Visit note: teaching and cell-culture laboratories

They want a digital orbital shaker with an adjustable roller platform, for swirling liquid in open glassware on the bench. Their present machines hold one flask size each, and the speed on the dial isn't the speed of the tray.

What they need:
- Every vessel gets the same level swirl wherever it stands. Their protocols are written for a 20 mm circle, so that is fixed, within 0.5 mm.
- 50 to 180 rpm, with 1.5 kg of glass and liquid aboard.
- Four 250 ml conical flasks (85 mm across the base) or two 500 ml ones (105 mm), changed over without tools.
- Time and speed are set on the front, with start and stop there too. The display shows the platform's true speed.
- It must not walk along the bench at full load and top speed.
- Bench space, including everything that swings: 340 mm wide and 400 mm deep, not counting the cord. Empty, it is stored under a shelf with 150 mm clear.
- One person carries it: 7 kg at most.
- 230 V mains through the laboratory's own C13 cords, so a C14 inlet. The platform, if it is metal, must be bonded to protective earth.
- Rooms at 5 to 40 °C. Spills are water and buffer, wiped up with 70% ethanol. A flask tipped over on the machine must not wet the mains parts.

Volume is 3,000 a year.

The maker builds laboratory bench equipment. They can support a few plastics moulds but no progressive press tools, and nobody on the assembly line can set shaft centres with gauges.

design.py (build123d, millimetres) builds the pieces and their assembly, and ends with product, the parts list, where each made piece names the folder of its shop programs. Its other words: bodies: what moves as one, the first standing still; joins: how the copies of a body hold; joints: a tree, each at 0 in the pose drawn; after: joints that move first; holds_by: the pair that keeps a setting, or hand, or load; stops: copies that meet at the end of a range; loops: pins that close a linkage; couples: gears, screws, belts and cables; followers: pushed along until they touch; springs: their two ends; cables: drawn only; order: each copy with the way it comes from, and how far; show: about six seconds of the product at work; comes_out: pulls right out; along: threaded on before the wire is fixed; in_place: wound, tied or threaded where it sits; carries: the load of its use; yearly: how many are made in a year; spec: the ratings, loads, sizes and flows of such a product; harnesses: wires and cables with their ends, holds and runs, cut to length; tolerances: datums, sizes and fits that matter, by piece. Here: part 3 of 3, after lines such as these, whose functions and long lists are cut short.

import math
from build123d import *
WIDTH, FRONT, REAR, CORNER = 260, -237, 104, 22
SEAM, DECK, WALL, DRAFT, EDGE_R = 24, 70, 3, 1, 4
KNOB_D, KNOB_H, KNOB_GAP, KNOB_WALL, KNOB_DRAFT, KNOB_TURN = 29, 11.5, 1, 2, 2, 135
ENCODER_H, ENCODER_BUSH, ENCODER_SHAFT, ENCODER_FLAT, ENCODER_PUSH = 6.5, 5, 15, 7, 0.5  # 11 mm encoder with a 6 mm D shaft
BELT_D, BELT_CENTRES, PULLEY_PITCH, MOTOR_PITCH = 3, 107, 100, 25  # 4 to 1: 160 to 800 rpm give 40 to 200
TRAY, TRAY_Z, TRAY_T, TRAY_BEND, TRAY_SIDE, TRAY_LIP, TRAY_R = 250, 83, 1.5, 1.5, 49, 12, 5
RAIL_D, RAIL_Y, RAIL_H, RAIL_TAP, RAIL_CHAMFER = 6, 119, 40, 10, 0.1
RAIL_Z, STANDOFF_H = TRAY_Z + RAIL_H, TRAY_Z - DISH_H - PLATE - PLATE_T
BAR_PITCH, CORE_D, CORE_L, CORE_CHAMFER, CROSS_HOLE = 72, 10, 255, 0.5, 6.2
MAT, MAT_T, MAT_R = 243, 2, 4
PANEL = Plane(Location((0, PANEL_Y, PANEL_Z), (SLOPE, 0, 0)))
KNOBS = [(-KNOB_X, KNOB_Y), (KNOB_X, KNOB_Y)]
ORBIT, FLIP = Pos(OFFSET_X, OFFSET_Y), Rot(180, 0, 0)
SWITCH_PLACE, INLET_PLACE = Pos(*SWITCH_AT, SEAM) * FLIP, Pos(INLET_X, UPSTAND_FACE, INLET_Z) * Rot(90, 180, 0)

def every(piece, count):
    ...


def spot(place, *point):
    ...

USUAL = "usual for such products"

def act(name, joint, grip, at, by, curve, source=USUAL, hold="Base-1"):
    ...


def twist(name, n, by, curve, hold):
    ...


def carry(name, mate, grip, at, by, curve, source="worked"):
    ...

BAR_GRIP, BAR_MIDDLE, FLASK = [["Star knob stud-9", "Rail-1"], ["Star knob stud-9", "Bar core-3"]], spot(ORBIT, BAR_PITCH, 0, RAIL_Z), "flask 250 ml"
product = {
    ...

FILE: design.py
    "spec": {
        "size": [None, 396, 135], "volts": 230, "watts": 30, "rpm": 200,
        "grams": 6280,  # the sum of these pieces
        "mates": [["Mains inlet-1", "C14"]],  # vessels stand free on the mat, in no standard nest
        "meets": ["water", "ethanol"], "range_c": [5, 40],
        "wetted": ["Tray-1", "Mat-1", "Rail-1", "Bar core-1", "Sleeve-1"],  # only by spills and wiping; the sample stays in the user's vessel
        "work": [{"drive": "motor", "by": "motor", "out": "crank", "travel": 360 * MOTOR_PITCH / PULLEY_PITCH, "newtons": 150, "rated": 95}],
        "loads": [{"on": "Bar core-2", "newtons": 20, "way": [1, 0, 0]}],
        "acts": [
            carry("lift", "bench", "Housing-1", [WIDTH / 2, -30, SEAM + 10], ["weight"], [[0, 0], [1, 62], [100, 62]]),
            twist("loosen a rail knob", 1, [["Star knob-1", "Tray-1"], ["Star knob stud-1", "Rail-1"]], [[0, 400], [15, 60], [30, 6], [360, 5]], "Star knob-2"),
            act("lower the rails", "rail height", "Rail-1", spot(ORBIT, BAR_PITCH / 2, -RAIL_Y, RAIL_Z), ["weight"], [[0, -3.5], [-15, -3.5]], "worked"),
            twist("loosen a bar knob", 9, BAR_GRIP, [[0, 300], [15, 40], [30, 6], [360, 5]], "Sleeve-3"),
            act("slide a bar", "bar 3 slide", "Sleeve-3", BAR_MIDDLE, [["Bar core-3", "Rail-1"], ["Bar core-3", "Rail-2"]], [[0, 0.3], [1, 0.2], [32, 0.2]], "worked", "Tray-1"),
            carry("stand a flask on the mat", FLASK, "Mat-1", spot(ORBIT, 52, 0, TRAY_Z + TRAY_T + MAT_T), ["weight"], [[0, -2.5], [60, -2.5], [61, 0]]),
            carry("press the bar against the flask", FLASK, "Sleeve-3", BAR_MIDDLE, ["foam"], [[0, 0.2], [1, 5], [2, 12]], USUAL),
            twist("tighten a bar knob", 9, BAR_GRIP, [[360, 5], [30, 6], [15, 60], [0, 450]], "Sleeve-3"),
            act("switch on", "power", "Rocker-1", spot(SWITCH_PLACE, 7, 0, 4.5), [*every("Rocker spring", 2), *[[f"Rocker plunger-{n}", f"Contact blade-{n}"] for n in (1, 2)]],
                [[0, 0], [0.5, 3.2], [5, 1.9], [12, 0], [19.5, -1.7], [20, 0]], "worked"),
            act("knob detent", "speed.turn", "Control knob-2", spot(PANEL.location, *KNOBS[1], KNOB_H / 2), ["Detent spring-2", ["Detent ball-2", "Encoder shaft-2"]],
                [[0, 0], [0.3, 8.9], [2, 10], [9, 3.9], [13, 0], [16, -2.1], [17.7, -1.8], [18, 0]], "worked"),
            act("key press", "speed.slide", "Control knob-2", spot(PANEL.location, *KNOBS[1], KNOB_H), ["Snap dome-2"], [[0, 0], [0.05, 2.6], [0.17, 5.1], [0.37, 3.5], [ENCODER_PUSH, 6.7]], "worked"),
        ],
    },
}
